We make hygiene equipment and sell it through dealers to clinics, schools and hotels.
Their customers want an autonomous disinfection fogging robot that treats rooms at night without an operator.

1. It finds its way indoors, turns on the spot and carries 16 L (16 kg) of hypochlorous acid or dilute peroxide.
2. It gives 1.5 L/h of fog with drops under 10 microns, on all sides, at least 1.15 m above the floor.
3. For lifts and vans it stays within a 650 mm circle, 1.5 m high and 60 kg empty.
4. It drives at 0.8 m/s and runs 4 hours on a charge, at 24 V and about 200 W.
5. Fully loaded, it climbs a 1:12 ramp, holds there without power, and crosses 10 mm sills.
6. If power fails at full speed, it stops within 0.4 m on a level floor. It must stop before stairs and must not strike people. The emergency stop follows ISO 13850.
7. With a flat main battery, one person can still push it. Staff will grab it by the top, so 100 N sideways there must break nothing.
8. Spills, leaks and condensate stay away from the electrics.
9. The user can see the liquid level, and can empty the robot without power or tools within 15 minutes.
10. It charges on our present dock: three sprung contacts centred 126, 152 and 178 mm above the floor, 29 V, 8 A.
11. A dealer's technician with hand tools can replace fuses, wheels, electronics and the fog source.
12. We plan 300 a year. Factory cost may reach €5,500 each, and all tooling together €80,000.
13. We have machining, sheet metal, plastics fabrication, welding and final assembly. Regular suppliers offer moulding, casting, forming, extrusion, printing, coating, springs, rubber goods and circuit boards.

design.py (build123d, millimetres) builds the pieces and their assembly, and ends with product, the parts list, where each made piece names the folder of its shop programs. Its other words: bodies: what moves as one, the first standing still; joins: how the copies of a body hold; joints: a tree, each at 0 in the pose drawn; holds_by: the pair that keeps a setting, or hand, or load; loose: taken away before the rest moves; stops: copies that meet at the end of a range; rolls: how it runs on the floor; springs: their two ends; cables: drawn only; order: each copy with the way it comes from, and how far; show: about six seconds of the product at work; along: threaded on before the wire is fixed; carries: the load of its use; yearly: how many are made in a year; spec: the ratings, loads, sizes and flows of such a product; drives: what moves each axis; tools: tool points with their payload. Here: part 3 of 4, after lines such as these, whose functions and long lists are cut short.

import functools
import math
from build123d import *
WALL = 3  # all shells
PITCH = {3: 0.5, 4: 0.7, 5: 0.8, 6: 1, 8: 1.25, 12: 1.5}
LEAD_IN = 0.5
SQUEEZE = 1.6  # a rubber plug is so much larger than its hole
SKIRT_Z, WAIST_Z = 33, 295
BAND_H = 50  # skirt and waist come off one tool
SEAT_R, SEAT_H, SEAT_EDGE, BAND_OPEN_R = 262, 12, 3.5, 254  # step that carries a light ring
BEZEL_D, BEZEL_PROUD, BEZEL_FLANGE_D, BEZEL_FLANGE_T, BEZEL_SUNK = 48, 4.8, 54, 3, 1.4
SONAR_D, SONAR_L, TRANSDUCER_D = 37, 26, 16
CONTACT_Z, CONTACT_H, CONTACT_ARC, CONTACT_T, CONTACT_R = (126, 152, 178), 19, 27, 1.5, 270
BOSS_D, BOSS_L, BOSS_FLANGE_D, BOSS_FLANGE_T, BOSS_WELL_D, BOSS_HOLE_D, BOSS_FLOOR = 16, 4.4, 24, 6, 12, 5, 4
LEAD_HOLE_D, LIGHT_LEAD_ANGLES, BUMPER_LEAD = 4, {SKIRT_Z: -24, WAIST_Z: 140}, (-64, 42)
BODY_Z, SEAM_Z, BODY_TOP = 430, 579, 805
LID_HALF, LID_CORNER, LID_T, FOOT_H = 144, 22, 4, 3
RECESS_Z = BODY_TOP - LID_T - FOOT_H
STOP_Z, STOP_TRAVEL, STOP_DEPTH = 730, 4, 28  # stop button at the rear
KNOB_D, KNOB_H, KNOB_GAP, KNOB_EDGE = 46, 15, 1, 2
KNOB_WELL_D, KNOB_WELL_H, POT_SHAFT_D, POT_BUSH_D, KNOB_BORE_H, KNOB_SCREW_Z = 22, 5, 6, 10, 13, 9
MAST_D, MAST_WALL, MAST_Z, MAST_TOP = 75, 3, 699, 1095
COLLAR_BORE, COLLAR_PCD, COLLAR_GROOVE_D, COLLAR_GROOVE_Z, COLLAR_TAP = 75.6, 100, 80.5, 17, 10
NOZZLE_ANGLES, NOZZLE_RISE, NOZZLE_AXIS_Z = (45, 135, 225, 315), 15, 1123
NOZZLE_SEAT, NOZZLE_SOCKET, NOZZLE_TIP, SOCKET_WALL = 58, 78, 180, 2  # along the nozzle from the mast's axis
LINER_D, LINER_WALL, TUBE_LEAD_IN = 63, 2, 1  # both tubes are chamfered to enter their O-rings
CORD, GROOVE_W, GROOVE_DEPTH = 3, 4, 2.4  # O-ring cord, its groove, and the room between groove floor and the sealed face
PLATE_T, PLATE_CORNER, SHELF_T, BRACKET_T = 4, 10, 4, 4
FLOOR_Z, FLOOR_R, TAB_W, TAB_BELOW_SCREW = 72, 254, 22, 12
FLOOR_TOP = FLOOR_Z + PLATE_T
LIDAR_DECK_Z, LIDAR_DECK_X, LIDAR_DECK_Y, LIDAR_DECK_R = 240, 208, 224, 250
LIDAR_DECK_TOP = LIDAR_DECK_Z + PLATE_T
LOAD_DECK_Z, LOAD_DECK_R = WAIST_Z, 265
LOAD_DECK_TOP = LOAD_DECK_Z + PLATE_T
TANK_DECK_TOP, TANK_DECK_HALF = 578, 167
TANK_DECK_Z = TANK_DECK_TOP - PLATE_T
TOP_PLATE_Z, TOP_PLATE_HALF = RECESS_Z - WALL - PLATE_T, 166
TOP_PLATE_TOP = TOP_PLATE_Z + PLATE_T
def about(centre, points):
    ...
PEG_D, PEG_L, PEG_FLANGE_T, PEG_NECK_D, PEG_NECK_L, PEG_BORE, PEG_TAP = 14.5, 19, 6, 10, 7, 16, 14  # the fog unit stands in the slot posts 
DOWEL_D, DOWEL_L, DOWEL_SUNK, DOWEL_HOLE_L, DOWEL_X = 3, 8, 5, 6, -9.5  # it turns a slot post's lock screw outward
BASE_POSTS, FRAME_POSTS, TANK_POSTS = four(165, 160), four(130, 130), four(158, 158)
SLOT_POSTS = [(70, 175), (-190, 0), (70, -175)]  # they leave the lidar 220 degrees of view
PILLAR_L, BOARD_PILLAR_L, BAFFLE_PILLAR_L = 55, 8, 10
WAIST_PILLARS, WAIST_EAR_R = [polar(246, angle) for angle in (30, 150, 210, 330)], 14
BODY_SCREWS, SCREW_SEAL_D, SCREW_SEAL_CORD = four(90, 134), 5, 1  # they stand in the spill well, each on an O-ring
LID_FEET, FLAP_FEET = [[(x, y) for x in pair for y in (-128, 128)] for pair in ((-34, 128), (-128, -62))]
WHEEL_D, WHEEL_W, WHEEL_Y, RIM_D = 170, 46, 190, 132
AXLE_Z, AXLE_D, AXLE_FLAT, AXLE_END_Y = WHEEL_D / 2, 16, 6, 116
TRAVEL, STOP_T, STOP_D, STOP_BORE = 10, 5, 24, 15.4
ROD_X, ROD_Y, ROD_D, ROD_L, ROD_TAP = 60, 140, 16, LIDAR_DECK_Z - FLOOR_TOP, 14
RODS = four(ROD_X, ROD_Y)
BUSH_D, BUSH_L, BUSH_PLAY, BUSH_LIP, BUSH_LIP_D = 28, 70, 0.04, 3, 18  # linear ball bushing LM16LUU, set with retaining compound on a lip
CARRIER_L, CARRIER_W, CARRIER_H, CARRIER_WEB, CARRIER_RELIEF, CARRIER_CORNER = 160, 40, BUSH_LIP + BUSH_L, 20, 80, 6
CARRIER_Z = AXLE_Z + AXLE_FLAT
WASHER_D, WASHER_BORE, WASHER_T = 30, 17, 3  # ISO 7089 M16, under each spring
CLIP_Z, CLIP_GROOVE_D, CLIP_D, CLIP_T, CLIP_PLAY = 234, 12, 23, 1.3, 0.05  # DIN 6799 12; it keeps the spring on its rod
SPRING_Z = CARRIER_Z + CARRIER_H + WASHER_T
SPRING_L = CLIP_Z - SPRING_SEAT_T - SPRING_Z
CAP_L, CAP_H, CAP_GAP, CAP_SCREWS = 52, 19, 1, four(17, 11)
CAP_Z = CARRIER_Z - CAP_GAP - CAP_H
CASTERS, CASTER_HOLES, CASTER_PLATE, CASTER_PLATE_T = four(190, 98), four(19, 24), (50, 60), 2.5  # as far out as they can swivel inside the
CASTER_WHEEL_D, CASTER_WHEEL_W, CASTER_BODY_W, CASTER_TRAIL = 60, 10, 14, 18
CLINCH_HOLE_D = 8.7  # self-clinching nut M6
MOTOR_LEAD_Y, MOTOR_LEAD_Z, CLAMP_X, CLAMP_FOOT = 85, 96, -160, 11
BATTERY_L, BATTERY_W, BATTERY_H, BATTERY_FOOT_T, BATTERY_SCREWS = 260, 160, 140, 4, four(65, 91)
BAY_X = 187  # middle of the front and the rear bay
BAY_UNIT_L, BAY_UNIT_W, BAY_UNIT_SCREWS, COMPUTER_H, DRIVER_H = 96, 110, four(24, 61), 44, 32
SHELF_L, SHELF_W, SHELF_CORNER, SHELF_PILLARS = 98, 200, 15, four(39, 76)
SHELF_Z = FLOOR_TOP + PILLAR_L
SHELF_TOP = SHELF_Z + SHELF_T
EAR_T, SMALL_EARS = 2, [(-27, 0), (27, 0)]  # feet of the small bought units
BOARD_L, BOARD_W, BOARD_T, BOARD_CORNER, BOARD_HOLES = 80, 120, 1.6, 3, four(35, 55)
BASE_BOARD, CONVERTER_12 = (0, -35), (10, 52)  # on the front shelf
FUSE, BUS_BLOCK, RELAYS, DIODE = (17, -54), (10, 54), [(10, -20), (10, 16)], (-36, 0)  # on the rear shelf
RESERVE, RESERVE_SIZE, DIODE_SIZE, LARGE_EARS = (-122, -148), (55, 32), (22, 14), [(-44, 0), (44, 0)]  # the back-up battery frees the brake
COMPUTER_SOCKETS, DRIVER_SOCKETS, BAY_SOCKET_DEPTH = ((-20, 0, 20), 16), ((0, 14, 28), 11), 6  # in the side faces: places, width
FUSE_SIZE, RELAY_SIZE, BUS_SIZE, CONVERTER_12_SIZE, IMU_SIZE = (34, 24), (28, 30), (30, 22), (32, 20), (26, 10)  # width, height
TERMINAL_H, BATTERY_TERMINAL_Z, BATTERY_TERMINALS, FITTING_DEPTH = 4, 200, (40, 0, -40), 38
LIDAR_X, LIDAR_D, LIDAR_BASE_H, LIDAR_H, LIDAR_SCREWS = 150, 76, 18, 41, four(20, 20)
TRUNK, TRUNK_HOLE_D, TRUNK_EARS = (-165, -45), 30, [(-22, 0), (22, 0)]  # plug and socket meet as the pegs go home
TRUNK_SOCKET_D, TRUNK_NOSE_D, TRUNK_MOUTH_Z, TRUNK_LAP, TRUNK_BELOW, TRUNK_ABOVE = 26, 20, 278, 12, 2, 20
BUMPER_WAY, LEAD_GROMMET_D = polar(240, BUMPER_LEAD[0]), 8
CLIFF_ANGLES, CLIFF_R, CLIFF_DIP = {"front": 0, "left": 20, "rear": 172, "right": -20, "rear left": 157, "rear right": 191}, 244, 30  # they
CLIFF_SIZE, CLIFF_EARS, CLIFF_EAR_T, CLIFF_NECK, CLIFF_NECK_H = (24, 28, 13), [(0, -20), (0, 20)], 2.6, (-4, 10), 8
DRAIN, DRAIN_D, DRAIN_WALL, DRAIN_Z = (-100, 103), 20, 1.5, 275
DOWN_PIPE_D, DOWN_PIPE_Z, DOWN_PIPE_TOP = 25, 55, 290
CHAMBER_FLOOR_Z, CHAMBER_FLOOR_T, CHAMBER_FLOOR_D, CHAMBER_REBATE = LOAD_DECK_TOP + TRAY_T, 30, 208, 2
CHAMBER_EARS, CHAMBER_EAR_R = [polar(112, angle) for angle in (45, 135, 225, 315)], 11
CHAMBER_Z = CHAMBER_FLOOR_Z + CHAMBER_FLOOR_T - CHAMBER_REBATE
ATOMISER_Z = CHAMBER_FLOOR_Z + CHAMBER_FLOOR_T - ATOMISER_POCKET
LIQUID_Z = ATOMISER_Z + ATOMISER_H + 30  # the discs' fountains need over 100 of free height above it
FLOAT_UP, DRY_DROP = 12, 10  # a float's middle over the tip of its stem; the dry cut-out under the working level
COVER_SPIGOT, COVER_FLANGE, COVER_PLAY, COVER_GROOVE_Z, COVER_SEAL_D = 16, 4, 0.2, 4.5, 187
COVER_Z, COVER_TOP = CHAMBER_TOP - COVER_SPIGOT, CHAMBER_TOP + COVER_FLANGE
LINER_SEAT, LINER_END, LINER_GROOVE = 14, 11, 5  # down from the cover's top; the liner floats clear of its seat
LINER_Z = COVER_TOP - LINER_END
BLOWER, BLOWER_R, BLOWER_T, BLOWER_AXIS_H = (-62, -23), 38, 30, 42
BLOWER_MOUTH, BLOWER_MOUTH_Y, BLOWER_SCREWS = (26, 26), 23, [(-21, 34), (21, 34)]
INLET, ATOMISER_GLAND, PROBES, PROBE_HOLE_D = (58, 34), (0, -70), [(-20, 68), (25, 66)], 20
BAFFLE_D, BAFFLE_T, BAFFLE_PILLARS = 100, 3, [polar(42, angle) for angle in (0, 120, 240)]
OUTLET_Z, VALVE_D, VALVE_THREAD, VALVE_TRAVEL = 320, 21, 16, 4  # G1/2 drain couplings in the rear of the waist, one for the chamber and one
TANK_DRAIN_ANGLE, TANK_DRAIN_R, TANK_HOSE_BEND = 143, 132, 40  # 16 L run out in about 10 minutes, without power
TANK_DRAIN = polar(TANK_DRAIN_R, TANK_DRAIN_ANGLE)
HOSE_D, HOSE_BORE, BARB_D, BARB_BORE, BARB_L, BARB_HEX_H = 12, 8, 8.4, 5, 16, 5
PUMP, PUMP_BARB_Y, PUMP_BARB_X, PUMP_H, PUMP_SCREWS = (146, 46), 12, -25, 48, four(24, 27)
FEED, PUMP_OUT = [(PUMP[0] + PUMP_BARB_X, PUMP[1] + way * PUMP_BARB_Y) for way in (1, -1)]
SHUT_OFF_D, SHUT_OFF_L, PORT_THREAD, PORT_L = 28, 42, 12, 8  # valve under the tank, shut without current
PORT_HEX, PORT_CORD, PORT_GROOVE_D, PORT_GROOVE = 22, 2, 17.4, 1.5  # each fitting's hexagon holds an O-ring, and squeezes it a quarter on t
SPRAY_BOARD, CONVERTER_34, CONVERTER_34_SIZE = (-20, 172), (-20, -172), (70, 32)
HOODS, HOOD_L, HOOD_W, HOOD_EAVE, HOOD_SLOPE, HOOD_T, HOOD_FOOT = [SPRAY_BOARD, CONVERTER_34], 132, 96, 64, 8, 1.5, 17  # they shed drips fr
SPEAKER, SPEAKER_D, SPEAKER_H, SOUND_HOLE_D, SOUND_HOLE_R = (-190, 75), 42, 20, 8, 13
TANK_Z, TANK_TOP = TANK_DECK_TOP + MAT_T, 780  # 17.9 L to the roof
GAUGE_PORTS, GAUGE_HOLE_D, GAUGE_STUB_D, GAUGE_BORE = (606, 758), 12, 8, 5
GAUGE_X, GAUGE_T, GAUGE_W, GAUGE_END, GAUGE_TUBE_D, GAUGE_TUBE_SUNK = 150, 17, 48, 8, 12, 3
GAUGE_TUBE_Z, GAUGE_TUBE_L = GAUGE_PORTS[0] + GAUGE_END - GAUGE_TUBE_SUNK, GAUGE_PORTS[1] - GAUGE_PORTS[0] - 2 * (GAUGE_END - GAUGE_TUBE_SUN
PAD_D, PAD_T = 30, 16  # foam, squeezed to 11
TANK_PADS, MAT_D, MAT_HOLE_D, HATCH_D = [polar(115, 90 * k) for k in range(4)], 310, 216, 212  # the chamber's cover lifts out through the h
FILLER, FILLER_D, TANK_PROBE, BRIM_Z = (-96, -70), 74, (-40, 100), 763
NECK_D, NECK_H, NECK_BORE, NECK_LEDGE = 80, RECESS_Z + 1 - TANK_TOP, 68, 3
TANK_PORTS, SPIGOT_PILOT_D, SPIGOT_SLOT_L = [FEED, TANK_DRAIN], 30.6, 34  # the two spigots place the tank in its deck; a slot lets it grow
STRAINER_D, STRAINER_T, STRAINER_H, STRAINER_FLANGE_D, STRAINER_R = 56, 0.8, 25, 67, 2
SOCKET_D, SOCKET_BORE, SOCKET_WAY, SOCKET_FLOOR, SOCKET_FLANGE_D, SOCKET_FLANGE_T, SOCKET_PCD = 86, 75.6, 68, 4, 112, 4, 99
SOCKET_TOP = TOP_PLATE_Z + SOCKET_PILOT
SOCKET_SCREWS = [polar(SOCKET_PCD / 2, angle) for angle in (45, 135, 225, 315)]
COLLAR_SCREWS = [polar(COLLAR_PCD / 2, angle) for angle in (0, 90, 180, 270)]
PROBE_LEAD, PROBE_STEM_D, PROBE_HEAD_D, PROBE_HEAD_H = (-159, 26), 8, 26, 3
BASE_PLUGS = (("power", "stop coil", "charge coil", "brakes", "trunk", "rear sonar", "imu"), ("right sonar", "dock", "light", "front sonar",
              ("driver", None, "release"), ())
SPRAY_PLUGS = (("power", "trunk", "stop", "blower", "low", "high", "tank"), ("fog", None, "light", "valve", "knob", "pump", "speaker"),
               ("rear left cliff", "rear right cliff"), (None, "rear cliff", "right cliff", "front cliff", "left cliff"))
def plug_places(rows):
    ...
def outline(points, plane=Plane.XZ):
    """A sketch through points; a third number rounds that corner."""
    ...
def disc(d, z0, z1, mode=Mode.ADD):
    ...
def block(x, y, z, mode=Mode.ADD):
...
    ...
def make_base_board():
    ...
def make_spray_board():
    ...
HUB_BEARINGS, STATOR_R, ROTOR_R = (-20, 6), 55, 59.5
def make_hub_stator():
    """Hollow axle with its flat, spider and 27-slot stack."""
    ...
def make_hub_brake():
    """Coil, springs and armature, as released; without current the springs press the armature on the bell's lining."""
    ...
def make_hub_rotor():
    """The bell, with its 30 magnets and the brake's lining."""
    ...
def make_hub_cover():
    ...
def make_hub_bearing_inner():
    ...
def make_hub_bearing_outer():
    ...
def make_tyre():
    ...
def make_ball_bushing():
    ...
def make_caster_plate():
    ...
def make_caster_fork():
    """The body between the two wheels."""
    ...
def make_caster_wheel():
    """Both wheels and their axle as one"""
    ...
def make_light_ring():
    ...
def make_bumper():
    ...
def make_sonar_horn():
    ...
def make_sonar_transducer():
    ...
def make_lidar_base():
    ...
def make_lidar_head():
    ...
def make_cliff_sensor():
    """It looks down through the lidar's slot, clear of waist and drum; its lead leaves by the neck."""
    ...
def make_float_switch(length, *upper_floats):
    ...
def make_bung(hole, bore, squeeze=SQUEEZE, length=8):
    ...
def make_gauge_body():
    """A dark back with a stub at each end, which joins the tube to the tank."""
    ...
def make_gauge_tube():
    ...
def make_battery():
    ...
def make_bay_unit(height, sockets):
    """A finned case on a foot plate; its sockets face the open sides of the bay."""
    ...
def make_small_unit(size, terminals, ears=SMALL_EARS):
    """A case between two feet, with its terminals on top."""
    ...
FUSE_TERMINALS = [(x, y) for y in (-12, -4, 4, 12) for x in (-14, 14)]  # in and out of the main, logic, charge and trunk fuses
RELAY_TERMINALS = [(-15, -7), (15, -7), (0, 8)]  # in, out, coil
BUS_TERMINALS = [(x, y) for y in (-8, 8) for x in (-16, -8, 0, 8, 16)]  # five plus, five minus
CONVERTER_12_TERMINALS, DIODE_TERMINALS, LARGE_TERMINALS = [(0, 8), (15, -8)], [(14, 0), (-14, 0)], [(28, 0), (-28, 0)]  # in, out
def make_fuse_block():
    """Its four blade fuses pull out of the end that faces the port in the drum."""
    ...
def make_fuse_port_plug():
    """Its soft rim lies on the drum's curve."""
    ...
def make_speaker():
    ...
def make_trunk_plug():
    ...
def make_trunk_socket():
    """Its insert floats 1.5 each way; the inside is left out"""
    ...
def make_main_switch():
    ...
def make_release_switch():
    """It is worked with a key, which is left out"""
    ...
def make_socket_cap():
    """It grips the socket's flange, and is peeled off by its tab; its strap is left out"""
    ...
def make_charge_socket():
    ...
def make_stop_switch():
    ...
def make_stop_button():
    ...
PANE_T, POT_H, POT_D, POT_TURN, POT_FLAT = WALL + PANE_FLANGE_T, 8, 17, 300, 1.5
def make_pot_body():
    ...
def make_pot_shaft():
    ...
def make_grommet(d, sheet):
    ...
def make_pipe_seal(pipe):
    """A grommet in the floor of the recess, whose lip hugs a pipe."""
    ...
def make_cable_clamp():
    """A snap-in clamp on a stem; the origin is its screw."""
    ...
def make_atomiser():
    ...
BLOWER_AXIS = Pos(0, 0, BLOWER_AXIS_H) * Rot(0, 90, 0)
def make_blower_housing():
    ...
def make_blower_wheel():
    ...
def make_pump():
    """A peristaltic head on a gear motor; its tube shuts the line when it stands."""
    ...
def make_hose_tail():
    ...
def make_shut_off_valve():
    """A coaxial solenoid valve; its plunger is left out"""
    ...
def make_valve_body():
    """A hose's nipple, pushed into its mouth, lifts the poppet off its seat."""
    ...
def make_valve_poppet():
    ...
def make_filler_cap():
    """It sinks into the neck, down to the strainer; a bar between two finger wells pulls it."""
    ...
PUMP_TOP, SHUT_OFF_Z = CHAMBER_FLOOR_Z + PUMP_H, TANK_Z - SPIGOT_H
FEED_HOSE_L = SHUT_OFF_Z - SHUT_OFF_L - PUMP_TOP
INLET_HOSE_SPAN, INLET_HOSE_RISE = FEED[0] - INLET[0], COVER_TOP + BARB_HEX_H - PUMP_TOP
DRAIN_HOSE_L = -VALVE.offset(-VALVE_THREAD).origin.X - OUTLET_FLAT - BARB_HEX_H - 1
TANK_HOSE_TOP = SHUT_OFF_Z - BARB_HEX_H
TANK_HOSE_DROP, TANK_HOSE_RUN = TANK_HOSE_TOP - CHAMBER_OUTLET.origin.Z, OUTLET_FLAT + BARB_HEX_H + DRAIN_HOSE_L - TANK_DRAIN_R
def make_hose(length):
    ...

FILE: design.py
def make_inlet_hose():
    top = INLET_HOSE_RISE + BARB_L + 4
    with BuildPart() as hose:
        with BuildLine(Plane.XZ):
            Line((0, 0), (0, top))
            ThreePointArc((0, top), (-INLET_HOSE_SPAN / 2, top + INLET_HOSE_SPAN / 2), (-INLET_HOSE_SPAN, top))
            Line((-INLET_HOSE_SPAN, top), (-INLET_HOSE_SPAN, INLET_HOSE_RISE))
        with BuildSketch():
            Circle(HOSE_D / 2)
            Circle(HOSE_BORE / 2, mode=Mode.SUBTRACT)
        sweep()
    return hose.part


def make_tank_hose():
    """It falls from the tank's second spigot, then runs level to its coupling."""
    with BuildPart() as hose:
        with BuildLine(Plane.XZ):
            FilletPolyline((0, 0), (0, -TANK_HOSE_DROP), (TANK_HOSE_RUN, -TANK_HOSE_DROP), radius=TANK_HOSE_BEND)
        with BuildSketch():
            Circle(HOSE_D / 2)
            Circle(HOSE_BORE / 2, mode=Mode.SUBTRACT)
        sweep()
    return hose.part


def make_hose_clip():
    return make_tube(HOSE_D + 1.2, 0.7, 6)


# ---------------------------------------------------------------- standard parts


@functools.cache
def make_screw(size, length, head="button"):
    d, h = {"button": {4: (7.6, 2.2), 6: (10.5, 3.3), 8: (14, 4.4)}, "cap": {6: (10, 6)}, "pan": {3: (5.6, 2.4), 3.5: (6.6, 2.9)}}[head][size]
    top = 0.9 * d if head == "cap" else 0.5 * d
    with BuildPart() as screw:
        revolve(outline([(0, -length), (size / 2, -length), (size / 2, 0), (d / 2, 0), (d / 2, h - (d - top) / 2 * min(1, 1.6 * h / (d - top))), (top / 2, h), (0, h)]), Axis.Z)
        if head == "pan":
            with Locations((0, 0, h)), PolarLocations(0, 2, angular_range=180):
                Box(0.45 * d, 0.7, 2, mode=Mode.SUBTRACT)
        else:
            hexagon({4: 2.5, 6: 5 if head == "cap" else 4, 8: 5}[size], 0.45 * h, h, Mode.SUBTRACT)
    return screw.part


def make_sealing_screw():
    """M4 x 8; a groove under its head holds an O-ring."""
    with BuildPart() as screw:
        disc(9, 0, 2.4)
        fillet(circles(screw, 9, 2.4), 1.2)
        add(make_tube(SCREW_SEAL_D + 2.6 * SCREW_SEAL_CORD, 1.4 * SCREW_SEAL_CORD, 0.75 * SCREW_SEAL_CORD), mode=Mode.SUBTRACT)
        disc(4, -8, 0)
        hexagon(2.5, 1, 2.4, Mode.SUBTRACT)
    return screw.part


@functools.cache
def make_sunk_screw(length):
    with BuildPart() as screw:
        revolve(outline([(0, -length), (2, -length), (2, -2.48), (4.48, 0), (0, 0)]), Axis.Z)
        hexagon(2.5, -1.8, 0, Mode.SUBTRACT)
    return screw.part


@functools.cache
def make_set_screw(size, length):
    with BuildPart() as screw:
        disc(size, -length, 0)
        chamfer(circles(screw, size, -length), min(0.12 * size, 0.6))
        hexagon(size / 2, -size / 2, 0, Mode.SUBTRACT)
    return screw.part


@functools.cache
def make_nut(d, flats, height):
    with BuildPart() as nut:
        hexagon(flats, 0, height)
        Hole(d / 2)
    return nut.part


@functools.cache
def make_clinch_nut():
    with BuildPart() as nut:
        disc(11, 0, 4)
        disc(CLINCH_HOLE_D, -0.9, 0)
        Hole(3)
    return nut.part


# Pillars: thread, length, length of the stud, depth of the thread in the other end
PILLAR, BOARD_PILLAR, BAFFLE_PILLAR = (4, PILLAR_L, 6, 8), (3, BOARD_PILLAR_L, 6, 6), (4, BAFFLE_PILLAR_L, 8, 7)


@functools.cache
def make_pillar(size, length, stud, depth):
    with BuildPart() as pillar:
        hexagon({3: 5.5, 4: 7}[size], 0, length)
        disc(size, -stud, 0)
        disc(size, length - depth, length, Mode.SUBTRACT)
    return pillar.part


def make_dowel():
    with BuildPart() as dowel:
        disc(DOWEL_D, 0, DOWEL_L)
        chamfer(circles(dowel, DOWEL_D), 0.3)
    return dowel.part


def make_e_clip():
    """It opens toward +x."""
    with BuildPart() as clip:
        add(make_tube(CLIP_D, (CLIP_D - CLIP_GROOVE_D) / 2, CLIP_T))
        block((0, CLIP_D), 0.85 * CLIP_GROOVE_D, (0, CLIP_T), Mode.SUBTRACT)
    return clip.part


def make_foam_pad():
    with BuildPart() as pad:
        disc(PAD_D, -PAD_T, 0)
    return pad.part


def make_stud():
    with BuildPart() as stud:
        disc(3, 0, 12)
    return stud.part


def make_gland():
    with BuildPart() as gland:
        disc(12, -8, 0)
        hexagon(15, 0, 3.5)
        disc(16, 3.5, 22)
        fillet(circles(gland, 16, 22), 2)
        Hole(3)
    return gland.part


def make_o_ring(bore, cord=CORD):
    with BuildPart() as ring:
        Torus((bore + cord) / 2, cord / 2)
    return ring.part


def make_foot():
    with BuildPart() as foot:
        Cone(4.2, 5, FOOT_H, align=(Align.CENTER, Align.CENTER, Align.MAX))
    return foot.part


# ---------------------------------------------------------------- places


def upright(points, z):
    return [Pos(*p, z) for p in points]


def inverted(points, z):
    return [Pos(*p, z) * Rot(180, 0, 0) for p in points]


def sunk(planes, depth):
    return [plane.offset(-depth).location for plane in planes]


def each(places, piece):
    return [place * piece for place in places]


SIDES = (1, -1)  # left, right
HUBS = [Plane((0, side * WHEEL_Y, AXLE_Z), x_dir=(0, 0, 1), z_dir=(0, side, 0)).location for side in SIDES]
CARRIERS = [(0, side * ROD_Y) for side in SIDES]
CASTER_AXLES = about((-CASTER_TRAIL, 0), CASTERS)
FRONT, REAR = Pos(BAY_X, 0), Pos(-BAY_X, 0) * Rot(0, 0, 180)
ON_FRONT_SHELF, ON_REAR_SHELF = FRONT * Pos(0, 0, SHELF_TOP), REAR * Pos(0, 0, SHELF_TOP)
BASE_BOARD_AT = ON_FRONT_SHELF * Pos(*BASE_BOARD, BOARD_PILLAR_L)

SPRAY_BOARD_AT = Pos(*SPRAY_BOARD, LOAD_DECK_TOP + BOARD_PILLAR_L) * Rot(0, 0, 90)
FUSE_AT, BUS_AT, STOP_RELAY_AT, CHARGE_RELAY_AT = [ON_REAR_SHELF * Pos(*p) for p in (FUSE, BUS_BLOCK, *RELAYS)]
CONVERTER_12_AT, CONVERTER_34_AT = ON_FRONT_SHELF * Pos(*CONVERTER_12), Pos(*CONVERTER_34, LOAD_DECK_TOP)
DIODE_AT, RESERVE_AT = ON_REAR_SHELF * Pos(*DIODE) * Rot(0, 0, 90), Pos(*RESERVE, FLOOR_TOP) * Rot(0, 0, 90)
TANK_HOSE_AT = Pos(*TANK_DRAIN, TANK_HOSE_TOP) * Rot(0, 0, TANK_DRAIN_ANGLE)
HOSE_TAILS = [Pos(*INLET, COVER_TOP), CHAMBER_OUTLET.location, *inverted([TANK_DRAIN], SHUT_OFF_Z)]
BLOWER_AT, KNOB_AT = Pos(*BLOWER, COVER_TOP), PANEL.offset(KNOB_GAP).location
SONAR_DEPTH = WALL + BEZEL_SUNK - BEZEL_PROUD + LEAD_IN
STRAINER_Z = TANK_TOP + NECK_LEDGE + STRAINER_T - STRAINER_H
PEG_LOCKS = [Plane(post * PEG_LOCK.location) for post in SLOT_POSTS_AT]
BAFFLE_TOP = COVER_Z - BAFFLE_PILLAR_L
NUT_DEPTH = WALL + 0.45  # a flat nut inside a round wall bears on its corners
HOSE_CLIPS = [Pos(*FEED, PUMP_TOP + 4), Pos(*FEED, PUMP_TOP + FEED_HOSE_L - 10), Pos(*PUMP_OUT, PUMP_TOP + 4), Pos(*INLET, COVER_TOP + BARB_HEX_H + 4),
              CHAMBER_OUTLET.offset(BARB_HEX_H + 4).location, CHAMBER_OUTLET.offset(BARB_HEX_H + DRAIN_HOSE_L - 10).location,
              TANK_HOSE_AT * Pos(0, 0, -10), TANK_HOSE_AT * Pos(TANK_HOSE_RUN - 10, 0, -TANK_HOSE_DROP) * Rot(0, 90, 0)]

if __name__ == "__main__":
    assembly = Compound(children=[
        Pos(0, 0, FLOOR_Z) * make_floor_plate(),  # Floor plate-1
        *each(upright(CASTERS, FLOOR_Z), make_caster_plate()),  # Caster plate
        *each(upright(CASTERS, FLOOR_Z), make_caster_fork()),  # Caster fork
        *each([Pos(*p, CASTER_WHEEL_D / 2) * Rot(90, 0, 0) for p in CASTER_AXLES], make_caster_wheel()),  # Caster wheel
        *each(inverted(CASTER_SCREWS, FLOOR_Z - CASTER_PLATE_T), make_screw(6, 12)),  # Caster screw
        *each(upright(CASTER_SCREWS, FLOOR_TOP), make_clinch_nut()),  # Caster nut
        Pos(*DRAIN, DOWN_PIPE_Z) * make_down_pipe(),  # Down pipe-1
        *each([Pos(*p, FLOOR_TOP) * Rot(0, 0, turn) for p, turn in zip(CLAMP_SCREWS, (0, 180))], make_cable_clamp()),  # Cable clamp
        *each(upright(CLAMP_SCREWS, FLOOR_TOP + EAR_T), make_screw(4, 6)),  # Clamp screw
        *each(upright(BASE_POSTS, FLOOR_TOP), make_base_post()),  # Base post
        *each(upright(RODS, FLOOR_TOP), make_guide_rod()),  # Guide rod
        *each(inverted(BASE_POSTS + RODS, FLOOR_Z) + upright(BASE_POSTS + RODS, LIDAR_DECK_TOP), make_screw(6, 16)),  # Base post screw
        *each(upright(RODS, FLOOR_TOP) + upright(RODS, SPRING_Z + TRAVEL), make_rubber_stop()),  # Rubber stop
        *each(upright(RODS, SPRING_Z), make_spring()),  # Suspension spring
        *each(upright(RODS, SPRING_Z + SPRING_L), make_spring_seat()),  # Spring seat
        *each(upright(RODS, CLIP_Z), make_e_clip()),  # Rod clip
        *each(upright(CARRIERS, CARRIER_Z), make_wheel_carrier()),  # Wheel carrier
        *each(upright(RODS, CARRIER_Z + BUSH_LIP), make_ball_bushing()),  # Ball bushing
        *each(upright(RODS, CARRIER_Z + CARRIER_H), make_tube(WASHER_D, (WASHER_D - WASHER_BORE) / 2, WASHER_T)),  # Seat washer
        *each(upright(CARRIERS, CAP_Z), make_axle_cap()),  # Axle cap
        *each(inverted([p for c in CARRIERS for p in about(c, CAP_SCREWS)], CAP_Z), make_screw(6, 35, "cap")),  # Axle cap screw
        *each(HUBS, make_hub_stator()),  # Hub stator
        *each(HUBS, make_hub_brake()),  # Hub brake
        *each(HUBS, make_hub_rotor()),  # Hub rotor
        *each(HUBS, make_hub_cover()),  # Hub cover
        *each([hub * Pos(0, 0, z) for hub in HUBS for z in HUB_BEARINGS], make_hub_bearing_inner()),  # Hub bearing inner ring
        *each([hub * Pos(0, 0, z) for hub in HUBS for z in HUB_BEARINGS], make_hub_bearing_outer()),  # Hub bearing outer ring
        *each(HUBS, make_tyre()),  # Tyre
        make_skirt(),  # Skirt-1
        *each(sunk(SKIRT_HOLES, 0), make_screw(4, 8)),  # Skirt screw
        Pos(0, 0, SKIRT_Z) * make_bumper(),  # Bumper-1
        *each([Pos(0, 0, z + BAND_H) for z in (SKIRT_Z, WAIST_Z)], make_light_ring()),  # Light ring
        Pos(0, 0, FLOOR_TOP) * make_battery(),  # Battery-1
        *each(upright(BATTERY_SCREWS, FLOOR_TOP + BATTERY_FOOT_T), make_screw(4, 8)),  # Battery screw
        FRONT * Pos(0, 0, FLOOR_TOP) * make_bay_unit(COMPUTER_H, COMPUTER_SOCKETS),  # Computer-1
        REAR * Pos(0, 0, FLOOR_TOP) * make_bay_unit(DRIVER_H, DRIVER_SOCKETS),  # Motor driver-1
        RESERVE_AT * make_small_unit(RESERVE_SIZE, LARGE_TERMINALS, LARGE_EARS),  # Back-up battery-1
        *each(upright(BAY_SCREWS + RESERVE_SCREWS, FLOOR_TOP + EAR_T), make_screw(4, 6)),  # Bay screw
        *each(upright(BAY_PILLARS, FLOOR_TOP) + upright(WAIST_PILLARS, LOAD_DECK_TOP), make_pillar(*PILLAR)),  # Pillar
        FRONT * Pos(0, 0, SHELF_Z) * make_front_shelf(),  # Front shelf-1
        REAR * Pos(0, 0, SHELF_Z) * make_rear_shelf(),  # Rear shelf-1
        *each(upright(BAY_PILLARS, SHELF_TOP), make_screw(4, 10)),  # Shelf screw
        FUSE_AT * make_fuse_block(),  # Fuse block-1
        BUS_AT * make_small_unit(BUS_SIZE, BUS_TERMINALS),  # Terminal block-1
        *each([STOP_RELAY_AT, CHARGE_RELAY_AT], make_small_unit(RELAY_SIZE, RELAY_TERMINALS)),  # Relay
        DIODE_AT * make_small_unit(DIODE_SIZE, DIODE_TERMINALS),  # Charge diode-1
        CONVERTER_12_AT * make_small_unit(CONVERTER_12_SIZE, CONVERTER_12_TERMINALS),  # Computer converter-1
        *each([ON_REAR_SHELF * p for p in upright(REAR_SHELF_SCREWS, EAR_T)] + [CONVERTER_12_AT * p for p in upright(SMALL_EARS, EAR_T)], make_screw(4, 6)),  # Shelf unit screw
        *each([board * p for board in (BASE_BOARD_AT, SPRAY_BOARD_AT) for p in upright(BOARD_HOLES, -BOARD_PILLAR_L)], make_pillar(*BOARD_PILLAR)),  # Board pillar
        BASE_BOARD_AT * make_base_board(),  # Base board-1
        SPRAY_BOARD_AT * make_spray_board(),  # Spray board-1
        *each([board * p for board in (BASE_BOARD_AT, SPRAY_BOARD_AT) for p in upright(BOARD_HOLES, BOARD_T)], make_screw(3, 6, "pan")),  # Board screw
        Pos(0, 0, LIDAR_DECK_Z) * make_lidar_deck(),  # Lidar deck-1
        Pos(*TRUNK, LIDAR_DECK_TOP) * make_trunk_socket(),  # Trunk socket-1
        *each(upright(about(TRUNK, TRUNK_EARS), LIDAR_DECK_TOP + EAR_T), make_screw(4, 6)),  # Trunk socket screw
        *each([Pos(*BUMPER_WAY, FLOOR_Z), Pos(*PROBE_LEAD, TANK_DECK_Z)], make_grommet(LEAD_GROMMET_D, PLATE_T)),  # Lead grommet
        Pos(LIDAR_X, 0, LIDAR_DECK_TOP) * make_lidar_base(),  # Lidar base-1
        Pos(LIDAR_X, 0, LIDAR_DECK_TOP) * make_lidar_head(),  # Lidar head-1
        *each(inverted(about((LIDAR_X, 0), LIDAR_SCREWS), LIDAR_DECK_Z), make_screw(3, 8, "pan")),  # Lidar screw
        Pos(0, 0, LIDAR_DECK_Z) * Rot(180, 0, 0) * make_small_unit(IMU_SIZE, []),  # Inertial unit-1
        *each(inverted(SMALL_EARS, LIDAR_DECK_Z - EAR_T), make_screw(4, 6)),  # Inertial unit screw
        *each(DRUM_BRACKETS, make_drum_bracket()),  # Drum bracket
        *each(upright(foot_holes(DRUM_BRACKETS), LIDAR_DECK_TOP + BRACKET_T) + upright(foot_holes(SHOULDER_BRACKETS), LOAD_DECK_TOP + BRACKET_T), make_screw(4, 8)),  # Bracket screw
        *each(SLOT_POSTS_AT, make_slot_post()),  # Slot post
        *each(upright(DOWELS, LIDAR_DECK_TOP + DOWEL_SUNK - DOWEL_L), make_dowel()),  # Post dowel
        *each(inverted(SLOT_POSTS, LIDAR_DECK_Z), make_screw(8, 16)),  # Slot post screw
        *each(upright(SLOT_POSTS, LOAD_DECK_Z - PEG_FLANGE_T), make_deck_peg()),  # Deck peg
        *each(upright(SLOT_POSTS, LOAD_DECK_TOP), make_screw(6, 16)),  # Peg screw
        *each(sunk(PEG_LOCKS, 0), make_set_screw(6, 8)),  # Peg lock screw
        make_drum(),  # Drum-1
        *each(sunk(DRUM_BOSSES + SHOULDER_BOSSES, BOSS_DEPTH), make_screw_boss()),  # Screw boss
        *each(sunk(DRUM_BOSSES + SHOULDER_BOSSES, BOSS_DEPTH + BOSS_FLANGE_T - BOSS_FLOOR), make_screw(4, 8)),  # Shell screw
        *each(sunk(SONARS, WALL + BEZEL_SUNK), make_sonar_bezel()),  # Sonar bezel
        *each(sunk(SONARS, SONAR_DEPTH), make_sonar_horn()),  # Sonar horn
        *each(sunk(SONARS, SONAR_DEPTH), make_sonar_transducer()),  # Sonar transducer
        *each(sunk(CONTACTS, 0), make_dock_contact()),  # Dock contact
        *each([p * Rot(180, 0, 0) for p in sunk(CONTACTS, -CONTACT_T)], make_stud()),  # Contact stud
        *each(sunk(CONTACTS, WALL + 2.4) + sunk(CONTACTS, WALL + 4.8), make_nut(3, 5.5, 2.4)),  # Contact nut
        MAIN_SWITCH.location * make_main_switch(),  # Main switch-1
        CHARGE_SOCKET.location * make_charge_socket(),  # Charge socket-1
        CHARGE_SOCKET.location * make_socket_cap(),  # Socket cap-1
        RELEASE_SWITCH.location * make_release_switch(),  # Brake release switch-1
        FUSE_PORT.location * make_fuse_port_plug(),  # Fuse port plug-1
        *each(sunk(FITTINGS, NUT_DEPTH + 4) + sunk([STOP], WALL + 4), make_nut(22, 27, 4)),  # Panel nut
        Pos(0, 0, LOAD_DECK_Z) * make_load_deck(),  # Load deck-1
        *each(CLIFFS, make_cliff_sensor()),  # Cliff sensor
        *each(inverted(CLIFF_SCREWS, LOAD_DECK_Z - CLIFF_EAR_T), make_screw(4, 6)),  # Cliff sensor screw
        *each(upright(FRAME_POSTS, LOAD_DECK_TOP), make_frame_post()),  # Frame post
        *each(inverted(FRAME_POSTS, LOAD_DECK_Z) + upright(FRAME_POSTS, TANK_DECK_TOP), make_screw(8, 16)),  # Frame post screw
        Pos(*TRUNK, LOAD_DECK_TOP) * make_trunk_plug(),  # Trunk plug-1
        CONVERTER_34_AT * make_small_unit(CONVERTER_34_SIZE, LARGE_TERMINALS, LARGE_EARS),  # Atomiser converter-1
        Pos(*SPEAKER, LOAD_DECK_TOP) * make_speaker(),  # Speaker-1
        *each(upright(DECK_UNIT_SCREWS, LOAD_DECK_TOP + EAR_T), make_screw(4, 6)),  # Deck unit screw
        *each(upright(HOODS, LOAD_DECK_TOP), make_drip_hood()),  # Drip hood
        *each(upright(HOOD_SCREWS, LOAD_DECK_TOP + HOOD_T), make_screw(4, 6)),  # Hood screw
        Pos(0, 0, LOAD_DECK_TOP) * make_drip_tray(),  # Drip tray-1
        Pos(*DRAIN, DRAIN_Z) * make_drain_pipe(),  # Drain pipe-1
        Pos(*PUMP, CHAMBER_FLOOR_Z) * make_pump(),  # Feed pump-1
        *each(upright(PUMP_HOLES, CHAMBER_FLOOR_Z + EAR_T), make_screw(4, 8)),  # Pump screw
        Pos(0, 0, CHAMBER_FLOOR_Z) * make_chamber_floor(),  # Chamber floor-1
        Pos(0, 0, CHAMBER_Z) * make_chamber_wall(),  # Chamber wall-1
        *each(upright(CHAMBER_EARS, CHAMBER_Z), make_screw(4, 35)),  # Chamber screw
        Pos(0, 0, ATOMISER_Z) * make_atomiser(),  # Atomiser-1
        Pos(0, 0, COVER_Z) * make_chamber_cover(),  # Chamber cover-1
        Pos(0, 0, COVER_Z + COVER_GROOVE_Z) * make_o_ring(COVER_SEAL_D),  # Cover seal-1
        Pos(0, 0, COVER_TOP - LINER_GROOVE) * make_o_ring(LINER_D),  # Liner seal-1
        *each(sunk(COVER_SCREWS, 0), make_screw(3.5, 13, "pan")),  # Cover screw
        *each(inverted(BAFFLE_PILLARS, COVER_Z), make_pillar(*BAFFLE_PILLAR)),  # Baffle pillar
        Pos(0, 0, BAFFLE_TOP - BAFFLE_T) * make_splash_baffle(),  # Splash baffle-1
        *each(inverted(BAFFLE_PILLARS, BAFFLE_TOP - BAFFLE_T), make_screw(4, 8)),  # Baffle screw
        BLOWER_AT * make_blower_housing(),  # Blower housing-1
        BLOWER_AT * BLOWER_AXIS * make_blower_wheel(),  # Blower wheel-1
        *each(upright(about(BLOWER, BLOWER_SCREWS), COVER_TOP + 3), make_screw(4, 12)),  # Blower screw
        Pos(*ATOMISER_GLAND, COVER_TOP) * make_gland(),  # Cable gland-1
        Pos(*PROBES[0], COVER_TOP) * make_float_switch(COVER_TOP - LIQUID_Z + FLOAT_UP + DRY_DROP),  # Dry switch-1
        Pos(*PROBES[1], COVER_TOP) * make_float_switch(COVER_TOP - LIQUID_Z + FLOAT_UP),  # Level switch-1
        *each(HOSE_TAILS, make_hose_tail()),  # Hose tail
        *each([port * Pos(0, 0, PORT_GROOVE / 2) for port in HOSE_TAILS + inverted([FEED], SHUT_OFF_Z)], make_o_ring(PORT_THREAD, PORT_CORD)),  # Port seal
        Pos(*FEED, PUMP_TOP) * make_hose(FEED_HOSE_L),  # Feed hose-1
        Pos(*PUMP_OUT, PUMP_TOP) * make_inlet_hose(),  # Inlet hose-1
        CHAMBER_OUTLET.offset(BARB_HEX_H).location * make_hose(DRAIN_HOSE_L),  # Drain hose-1
        TANK_HOSE_AT * make_tank_hose(),  # Tank hose-1
        *each(HOSE_CLIPS, make_hose_clip()),  # Hose clip
        make_waist(),  # Waist-1
        *each(upright(WAIST_PILLARS, WAIST_Z + BAND_H + SEAT_H), make_screw(4, 8)),  # Waist screw
        *each(sunk(VALVES, 0), make_valve_body()),  # Drain valve
        *each(sunk(VALVES, 0), make_valve_poppet()),  # Drain valve poppet
        *each(sunk(VALVES, NUT_DEPTH + 6), make_nut(VALVE_D, 26, 6)),  # Valve nut
        *each(SHOULDER_BRACKETS, make_shoulder_bracket()),  # Shoulder bracket
        make_shoulder(),  # Shoulder-1
        make_body_seal(),  # Body seal-1
        Pos(0, 0, TANK_DECK_Z) * make_tank_deck(),  # Tank deck-1
        *each(upright(TANK_POSTS, TANK_DECK_TOP), make_tank_post()),  # Tank post
        *each(inverted(TANK_POSTS, TANK_DECK_Z) + upright(TANK_POSTS, TOP_PLATE_TOP), make_screw(6, 16)),  # Tank post screw
        *each(upright(BODY_SCREWS, RECESS_Z), make_sealing_screw()),  # Body screw
        *each(upright(BODY_SCREWS, RECESS_Z + 0.375 * SCREW_SEAL_CORD), make_o_ring(SCREW_SEAL_D, SCREW_SEAL_CORD)),  # Screw seal
        PANEL.location * make_control_panel(),  # Control panel-1
        PANEL.location * make_pot_body(),  # Potentiometer-1
        PANEL.location * make_pot_shaft(),  # Potentiometer shaft-1
        PANEL.location * make_nut(POT_BUSH_D, 16, 5),  # Potentiometer nut-1
        KNOB_AT * make_knob(),  # Knob-1
        KNOB_AT * radial(-90, POT_FLAT + 16, KNOB_SCREW_Z).location * make_set_screw(4, 16),  # Knob screw-1
        STOP.location * make_stop_switch(),  # Stop switch-1
        STOP.location * make_stop_button(),  # Stop button-1
        Pos(0, 0, TANK_DECK_TOP) * make_tank_mat(),  # Tank mat-1
        Pos(0, 0, TANK_Z) * make_tank(),  # Tank-1
        *each(upright(TANK_PORTS, TANK_Z), make_tank_spigot()),  # Tank spigot
        Pos(*FEED, SHUT_OFF_Z) * make_shut_off_valve(),  # Shut-off valve-1
        *each(sunk(GAUGE_HOLES, -0.2), make_bung(GAUGE_HOLE_D, GAUGE_STUB_D - SQUEEZE / 4, SQUEEZE / 2)),  # Gauge bung
        make_gauge_body(),  # Level gauge-1
        Pos(GAUGE_X + GAUGE_T / 2, 0, GAUGE_TUBE_Z) * make_gauge_tube(),  # Gauge tube-1
        Pos(*TANK_PROBE, TANK_TOP) * make_float_switch(TANK_TOP - TANK_Z - 10, TANK_TOP - BRIM_Z),  # Tank switch-1
        *each([*upright(PROBES, COVER_TOP), Pos(*TANK_PROBE, TANK_TOP)], make_bung(PROBE_HOLE_D, PROBE_STEM_D)),  # Switch bung
        Pos(*FILLER, TANK_TOP) * make_filler_neck(),  # Filler neck-1
        Pos(*FILLER, STRAINER_Z) * make_strainer(),  # Strainer-1
        Pos(*FILLER, TANK_TOP + NECK_H) * make_filler_cap(),  # Filler cap-1
        Pos(0, 0, TOP_PLATE_Z) * make_top_plate(),  # Top plate-1
        *each(upright(TANK_PADS, TOP_PLATE_Z), make_foam_pad()),  # Tank pad
        *each(upright(LID_FEET + FLAP_FEET, BODY_TOP - LID_T), make_foot()),  # Rubber pad
        Pos(0, 0, SOCKET_TOP) * make_mast_socket(),  # Mast socket-1
        *each(inverted(SOCKET_SCREWS, TOP_PLATE_Z - SOCKET_FLANGE_T), make_sunk_screw(8)),  # Socket screw
        Pos(0, 0, MAST_Z) * make_mast(),  # Mast-1
        *each(sunk(SOCKET_LOCKS, (SOCKET_D - MAST_D) / 2 - 5), make_set_screw(5, 5)),  # Mast lock screw

        Pos(0, 0, LINER_Z) * make_liner(),  # Duct liner-1
        make_body_shell(),  # Body shell-1
        make_body_crown(),  # Body crown-1
        WINDOW.location * make_level_window(),  # Level window-1
        Pos(0, 0, RECESS_Z) * make_pipe_seal(MAST_D),  # Mast grommet-1
        Pos(*FILLER, RECESS_Z) * make_pipe_seal(NECK_D),  # Filler grommet-1
        Pos(0, 0, BODY_TOP - LID_T) * make_lid(),  # Lid-1
        Pos(0, 0, BODY_TOP - LID_T) * make_filler_flap(),  # Filler flap-1
        Pos(0, 0, BODY_TOP) * make_collar(),  # Collar-1
        Pos(0, 0, BODY_TOP + COLLAR_GROOVE_Z) * make_o_ring(MAST_D),  # Collar seal-1
        *each(inverted(COLLAR_SCREWS, BODY_TOP - LID_T), make_screw(4, 12)),  # Collar screw
        make_head_bowl(),  # Head bowl-1
        make_head_cap(),  # Head cap-1
        *each(sunk(HUB_LOCKS, 0), make_set_screw(3, 6)),  # Head lock screw
        *each([on_nozzle(angle, NOZZLE_SEAT).location for angle in NOZZLE_ANGLES], make_nozzle()),  # Nozzle
    ])


# ---------------------------------------------------------------- product

UP, DOWN, AHEAD, BEHIND = Vector(0, 0, 1), Vector(0, 0, -1), Vector(1, 0, 0), Vector(-1, 0, 0)


def copies(name, *numbers):
    return [f"{name}-{n}" for n in numbers]


def run(name, last, first=1):
    return copies(name, *range(first, last + 1))


def made(name, material, finish, **more):
    return {name: {"folder": name.lower().replace(" ", "_"), "material": material, "finish": finish, **more}}


def bought(name, what, finish=None, grams=None, **more):
    return {name: {"bought": what, **({"finish": finish} if finish else {}), **({"grams": grams} if grams else {}), **more}}


def standard(what, *names):
    return {name: {"bought": what, **({"finish": "stainless steel", "material": "stainless steel 316"} if what.endswith("A4") else {})} for name in names}


def thread(male, d, pitch, z0, z1, at=(0, 0)):
    return {"male": male, "d": d, "pitch": pitch, "from": [*at, z0], "to": [*at, z1]}


def pillar_threads(size, length, stud, depth):
    return [thread(True, size, PITCH[size], 0, -stud), thread(False, size, PITCH[size], length, length - depth)]


def put(names, way=UP, travel=300, **more):
    return {"put": [names] if isinstance(names, str) else names, "from": list(way), "travel": travel, **more}


def each_along(name, planes, way=1, travel=30, first=1):
    return [put(f"{name}-{first + k}", plane.z_dir * way, travel) for k, plane in enumerate(planes)]


def unit(name, first, *steps):
    return {"group": name, "steps": [{"put": [first] if isinstance(first, str) else first}, *steps]}


def joined(how, names, others):
    names, others = ([v] if isinstance(v, str) else v for v in (names, others))
    return [[name, others[k % len(others)], how] for k, name in enumerate(names)]


def hub_fixed(n):
    return [f"Hub stator-{n}", f"Hub brake-{n}", *copies("Hub bearing inner ring", 2 * n - 1, 2 * n)]


def hub_turning(n):
    return [f"Hub rotor-{n}", f"Hub cover-{n}", f"Tyre-{n}", *copies("Hub bearing outer ring", 2 * n - 1, 2 * n)]


def carrier_parts(n):
    return [f"Wheel carrier-{n}", f"Axle cap-{n}", *copies("Ball bushing", 2 * n - 1, 2 * n), *copies("Seat washer", 2 * n - 1, 2 * n), *run("Axle cap screw", 4 * n, 4 * n - 3)]


def lead(d, colour, *corners, starts_on="frame"):
    """A cable that runs straight from corner to corner, with round bends."""
    points, bend = [Vector(p) for p in corners], 3.4 * d
    through = [[starts_on, points[0], (points[1] - points[0]).normalized()]]
    for before, corner, after in zip(points, points[1:], points[2:]):
        into, out = (corner - before).normalized(), (after - corner).normalized()
        reach = bend * math.tan(math.radians(into.get_angle(out)) / 2)
        through += [["frame", corner - into * reach, into], ["frame", corner + out * reach, out]]
    through.append(["frame", points[-1], (points[-1] - points[-2]).normalized()])
    return {"d": d, "finish": f"{colour} rubber", "through": [[body, [round(v, 2) for v in p], [round(v, 3) for v in way]] for body, p, way in through]}


def at_height(point, z):
    return Vector(*tuple(point)[:2], z)


def arch(d, colour, start, z, *onward):
    """A cable from one upright terminal to another, along a level way at height z."""
    return lead(d, colour, start, *(at_height(p, z) for p in (start, *onward)), onward[-1])


def into_wall(d, colour, start, plane, depth, *via):
    """A cable from an upright terminal to the back of something that sits in a shell."""
    behind = plane.offset(-depth - 4.5 * d).origin
    return lead(d, colour, start, *(at_height(p, behind.Z) for p in (start, *via)), behind, plane.offset(-depth).origin)


def into_bay(d, colour, start, z, socket, *via):
    """A cable from an upright terminal, down past a shelf's edge, to a socket in the side of the unit under it."""
    outside = Vector(socket.X, math.copysign(SHELF_W / 2 + 8, socket.Y), socket.Z)
    return lead(d, colour, start, *(at_height(p, z) for p in (start, *via, outside)), outside, socket)


def wall_to_bay(d, colour, plane, socket):
    """A cable from the back of a fitting in the drum to a socket in the side of the unit under the shelf."""
    back, behind = [plane.offset(-FITTING_DEPTH - reach).origin for reach in (0, 4.5 * d)]
    outside = Vector(socket.X, math.copysign(SHELF_W / 2 + 8, socket.Y), socket.Z)
    return lead(d, colour, back, behind, at_height(outside, behind.Z), outside, socket)


def hooded(plug, shift=0):
    """The way from an upright plug out of its hood: it dips over the tray, so no drop follows it in."""
    return [plug, at_height(plug, UNDER_HOOD), Vector(plug.X + shift, math.copysign(HOOD_LANE, plug.Y), DRIP_LOOP)]


def rising(d, colour, plug, z, *onward):
    """A cable that leaves a hood, climbs beside the chamber to height z, and runs on from there."""
    way = hooded(plug)
    return lead(d, colour, *way, at_height(way[-1], z), *onward)


def down_to(point, z):
    return [at_height(point, z), point]


def bay_sockets(bay, sockets, side):
    return [(bay * Pos(x, side * (BAY_UNIT_W / 2 - BAY_SOCKET_DEPTH), MOTOR_LEAD_Z)).position for x in sockets[0]]


def twin(cable):
    """The same way as a red and a black core side by side."""
    def core(colour, side):
        return {"d": CORE_D, "finish": f"{colour} rubber", "through": [[body, [round(v + side * CORE_D / 3, 2) for v in p], way] for body, p, way in cable["through"]]}

    return core("red", 1), core("black", -1)


def terminals(place, size, points):
    return [(place * Pos(*p, size[1] + TERMINAL_H)).position for p in points]


base = {name: (BASE_BOARD_AT * Pos(*p, BOARD_T)).position for name, p in plug_places(BASE_PLUGS).items()}
spray = {name: (SPRAY_BOARD_AT * Pos(*p, BOARD_T)).position for name, p in plug_places(SPRAY_PLUGS).items()}
main_in, main_out, logic_in, logic_out, pack_in, pack_out, trunk_in, trunk_out = terminals(FUSE_AT, FUSE_SIZE, FUSE_TERMINALS)
bus = terminals(BUS_AT, BUS_SIZE, BUS_TERMINALS)
plus, minus = bus[:5], bus[5:]
stop_in, stop_out, stop_coil = terminals(STOP_RELAY_AT, RELAY_SIZE, RELAY_TERMINALS)
charge_in, charge_out, charge_coil = terminals(CHARGE_RELAY_AT, RELAY_SIZE, RELAY_TERMINALS)
in_12, out_12 = terminals(CONVERTER_12_AT, CONVERTER_12_SIZE, CONVERTER_12_TERMINALS)
in_34, out_34 = terminals(CONVERTER_34_AT, CONVERTER_34_SIZE, LARGE_TERMINALS)
reserve_in, reserve_out = terminals(RESERVE_AT, RESERVE_SIZE, LARGE_TERMINALS)
diode_in, diode_out = terminals(DIODE_AT, DIODE_SIZE, DIODE_TERMINALS)
battery_plus, battery_charge, battery_minus = [Vector(-BATTERY_L / 2 - TERMINAL_H, y, BATTERY_TERMINAL_Z) for y in BATTERY_TERMINALS]
computer = bay_sockets(FRONT, COMPUTER_SOCKETS, 1)
(left_motor, driver_plus, driver_minus), (right_motor, driver_bus, _) = [bay_sockets(REAR, DRIVER_SOCKETS, -side) for side in SIDES]
cliff = {name: (place * Pos(*CLIFF_NECK, CLIFF_NECK_H)).position for name, place in zip(CLIFF_ANGLES, CLIFFS)}
trunk_low, trunk_high = [[Vector(*TRUNK, z) + Vector(0, y) for y in (-3.5, 3.5)] for z in (LIDAR_DECK_Z - TRUNK_BELOW, LOAD_DECK_TOP + TRUNK_ABOVE)]
studs = [plane.offset(CONTACT_T - 12).origin for plane in CONTACTS]
OVER_BATTERY, LANE, SONAR_BACK = 224, BATTERY_W / 2 + 8, SONAR_DEPTH + SONAR_L
CORE_D = 1.5
HALF_BATTERY = BATTERY_L / 2
UNDER_HOOD, HOOD_LANE, DRIP_LOOP = 354, 110, 347
PAST_HOSE = [(-100, HOOD_LANE), (-145, 85)]  # between the tank's hose and the frame post
PAST_HOSE_LOW, PAST_PUMP = [(*p, 356) for p in PAST_HOSE], (172, HOOD_LANE, 356)
OVER_TANK, COIL_Z = TANK_TOP + 6, SHUT_OFF_Z - SHUT_OFF_L / 2
TANK_LEAD = rising(2, "blue", spray["tank"], 560, *((*p, 560) for p in PAST_HOSE), (*PROBE_LEAD, 560), (*PROBE_LEAD, OVER_TANK), (-100, 34, OVER_TANK),
                   (TANK_PROBE[0] - 12, TANK_PROBE[1] - 12, OVER_TANK), (*TANK_PROBE, TANK_TOP + PROBE_HEAD_H + 0.5))

# Rails
#   24 V, 30 A: battery > main fuse > stop relay > motor driver (2 x 10 A peak). The pack has its own protection and thermistor.
#   24 V, 10 A: stop relay > trunk fuse > trunk plug > spray board's loads (6 A).
#   24 V, 5 A: main fuse > logic fuse > main switch > terminal block > base board, computer converter and back-up battery. With the switch off, both relays drop.
#   24 V, 2 A: base board > trunk plug > stop button, and the spray board's logic, which thus reads its floats and speaks in every stop.
#   24 V, 0.7 A: back-up battery > brake release switch > both brakes, for an hour of pushing.
#   Charge, 29 V 8 A: dock contacts > charge relay (open until the middle contact reads the dock), or capped rear socket > charge diode, which keeps its poles dead;
#     then 10 A fuse > the pack's charge terminal.
#   12 V, 3 A: computer converter > computer > lidar by USB. 34 V, 3 A: spray board > atomiser converter > atomiser.
#   5 V, 1 A: a converter on each board, for its logic, the sonars, the inertial unit, the cliff sensors, the speaker and the knob.
# Base board: coils of both relays and both brakes, lower light ring, four sonars, bumper, dock sense, inertial unit; RS-485 to computer, driver and spray board.
# Spray board: atomiser converter, pump, shut-off valve, blower, upper light ring, speaker, four floats, knob, and six cliff sensors, each on its own channel of an I2C multiplexer.
#   It beeps when the tank's upper float lifts.
# Motor driver: each hub motor's three phases, Hall sensors and encoder in one cable. The brake's pair leaves that cable at the driver's plug for the release switch.
# Stop: the button's two contacts lie in the feed and in the return of the stop relay's coil and both brake coils, each on its own line by way of the spray board and the trunk; the computer stays on.
#   A latch on the base board cuts the same coils when the button is pressed, or the bumper is pressed or unplugged, until a new start is given.
#   Without current the brakes give 2 x 4 N m, 94 N at the floor, within 50 ms: 1.38 m/s2 on the full robot of 68 kg, which stands on a 1:12 ramp (56 N).
#   Drops: a long range, no echo or a silent spray board trips the latch within 30 ms. From 0.8 m/s the robot then stops in 0.30 m; the whole beam is past an edge 0.35 m or more before a caster.
#   Low things, such as a foot, shorten the range 0.35 m before the bumper. The computer keeps the speed so low that it can stop 50 mm short of what lidar, sonars or cliff sensors find.
#   It holds 0.5 m/s down ramps and 0.4 m/s near mapped stairs, takes sills at 0.3 m/s, and closes in at 0.05 m/s: the bumper's switching travel and the brakes then need 1.5 + 3.4 mm of its 8.
#   After a bump a back-off start, remote or the computer's own, mutes the pressed bumper for 2.5 s; the bumper holds the driver's forward limit open, so the robot can only reverse.
#   Pushing: the key switch moves both poles of the brakes from the board to the back-up battery and opens the stop loop, whatever the state of pack, main switch, boards and fog unit.
# Plugs are keyed by series and ways, so no contact, sensor or speaker fits a 24 V output, and no lead of the stop loop fits another socket of its board.
# The harness is laced and tied to the posts, and all that sits in a shell has a plug and a loop of slack; here each lead runs straight
CABLES = [
    lead(4, "red", battery_plus, battery_plus + BEHIND * 16, at_height(main_in, BATTERY_TERMINAL_Z), main_in),
    arch(3, "red", main_out, 178, logic_in),
    into_wall(3, "red", logic_out, MAIN_SWITCH, FITTING_DEPTH, (-175, -15)),
    into_wall(3, "red", plus[0], MAIN_SWITCH, FITTING_DEPTH),
    lead(4, "black", battery_minus, battery_minus + BEHIND * 16, at_height(minus[0], BATTERY_TERMINAL_Z), minus[0]),
    arch(4, "red", main_out, 196, stop_in),
    into_bay(4, "red", stop_out, 204, driver_plus),
    into_bay(4, "black", minus[1], 200, driver_minus),
    *[lead(6, "black", (0, side * AXLE_END_Y, AXLE_Z), (0, side * MOTOR_LEAD_Y, AXLE_Z), (0, side * MOTOR_LEAD_Y, 160), (-90, side * MOTOR_LEAD_Y, 160), (-90, side * MOTOR_LEAD_Y, MOTOR_LEAD_Z),
           (-BAY_X, side * MOTOR_LEAD_Y, MOTOR_LEAD_Z), socket, starts_on=carrier) for side, carrier, socket in zip(SIDES, ("left carrier", "right carrier"), (left_motor, right_motor))],
    *[core for name in ("brakes", "release") for core in twin(into_wall(3, "yellow", base[name], RELEASE_SWITCH, FITTING_DEPTH, (-HALF_BATTERY, -70)))],
    *[core for socket in (left_motor, right_motor) for core in twin(wall_to_bay(3, "grey", RELEASE_SWITCH, socket + UP * 3))],
    *twin(into_wall(3, "grey", reserve_out, RELEASE_SWITCH, FITTING_DEPTH)),
    arch(2, "red", plus[1], 172, reserve_in + AHEAD), arch(2, "black", minus[1], 170, reserve_in + BEHIND),
    arch(3, "red", plus[2], 180, (-HALF_BATTERY - 12, LANE), (HALF_BATTERY + 12, LANE), in_12),
    arch(3, "black", minus[2], 176, (-HALF_BATTERY - 12, LANE), (HALF_BATTERY + 12, LANE), in_12),
    into_bay(3, "black", out_12, 184, computer[2]),
    arch(3, "red", plus[3], 180, (-HALF_BATTERY - 12, -LANE), (HALF_BATTERY, -LANE), base["power"]),
    arch(3, "black", minus[3], 176, (-HALF_BATTERY - 12, -LANE), (HALF_BATTERY, -LANE), base["power"]),
    *twin(arch(3, "grey", base["stop coil"], OVER_BATTERY, stop_coil)),
    *twin(arch(3, "grey", base["charge coil"], OVER_BATTERY, charge_coil)),
    into_bay(3, "blue", base["driver"], OVER_BATTERY, driver_bus),
    into_bay(3, "blue", base["computer"], 192, computer[1]),
    into_bay(3, "black", (LIDAR_X, 0, LIDAR_DECK_TOP), 205, computer[0]),
    lead(3, "grey", base["imu"], at_height(base["imu"], OVER_BATTERY), (80, 40, OVER_BATTERY), (0, 40, LIDAR_DECK_Z - 5), (0, IMU_SIZE[0] / 2, LIDAR_DECK_Z - 5)),
    lead(3, "grey", base["rear sonar"], at_height(base["rear sonar"], OVER_BATTERY), (-170, 0, OVER_BATTERY), *(SONARS[2].offset(-SONAR_BACK - d).origin for d in (20, 0))),
    into_wall(3, "grey", base["front sonar"], SONARS[0], SONAR_BACK),
    into_wall(3, "grey", base["left sonar"], SONARS[1], SONAR_BACK, (HALF_BATTERY + 12, 110), (0, 110)),
    into_wall(3, "grey", base["right sonar"], SONARS[3], SONAR_BACK, (HALF_BATTERY + 12, -110), (0, -110)),
    *twin(lead(3, "black", base["bumper"], at_height(base["bumper"], 172), (*BUMPER_WAY, 172), (*BUMPER_WAY, BUMPER_LEAD[1]), on_wall(SKIRT_Z, *BUMPER_LEAD).origin)),
    *twin(lead(3, "white", base["light"], at_height(base["light"], 178), (215, -135, 178), (185, -110, 150), (185, -110, light_lead(SKIRT_Z).origin.Z), *(light_lead(SKIRT_Z).offset(-d).origin for d in (25, 0)))),
    into_wall(2, "grey", base["dock"], CONTACTS[1], 12 - CONTACT_T - 0.01, (228, -30)),
    lead(3, "red", studs[2], studs[2] + BEHIND * 24, (HALF_BATTERY + 12, LANE, 190), (-HALF_BATTERY - 12, LANE, 190), at_height(charge_in, 190), charge_in),
    lead(3, "black", studs[0], studs[0] + BEHIND * 14, (studs[0].X - 14, 25, 186), (HALF_BATTERY + 12, LANE, 186), (-HALF_BATTERY - 12, LANE, 186), at_height(minus[4], 186), minus[4]),
    arch(3, "red", charge_out, 182, pack_in),
    lead(3, "red", pack_out, at_height(pack_out, BATTERY_TERMINAL_Z), battery_charge + BEHIND * 16, battery_charge),
    into_wall(3, "red", diode_in, CHARGE_SOCKET, FITTING_DEPTH), arch(3, "red", diode_out, 176, pack_in),
    into_wall(3, "black", minus[0], CHARGE_SOCKET, FITTING_DEPTH),
    arch(3, "red", stop_out, 186, trunk_in),
    arch(4, "red", trunk_out, 212, trunk_low[0]),
    lead(3, "black", minus[4], at_height(minus[4], 208), at_height(trunk_low[0] + AHEAD * 4, 208), trunk_low[0] + AHEAD * 4),
    lead(4, "blue", base["trunk"], at_height(base["trunk"], OVER_BATTERY), at_height(trunk_low[1], OVER_BATTERY), trunk_low[1]),
    lead(5, "black", *hooded(spray["power"], -40), *PAST_HOSE_LOW, *down_to(trunk_high[0], 365)),
    lead(4, "blue", *hooded(spray["trunk"], -40), *PAST_HOSE_LOW, *down_to(trunk_high[1], 355)),
    rising(3, "yellow", spray["stop"], 400, *((*p, 400) for p in PAST_HOSE), (-TANK_DECK_HALF - 6, 0, 400), (-TANK_DECK_HALF - 6, 0, 600),
           at_height(STOP.offset(7 - STOP_DEPTH).origin, 650), STOP.from_local_coords((0, -10, 7 - STOP_DEPTH))),  # four cores, two for each contact
    *twin(rising(3, "black", spray["blower"], 520, (BLOWER[0], 70, 520), (BLOWER[0], BLOWER[1] + BLOWER_R, 520))),
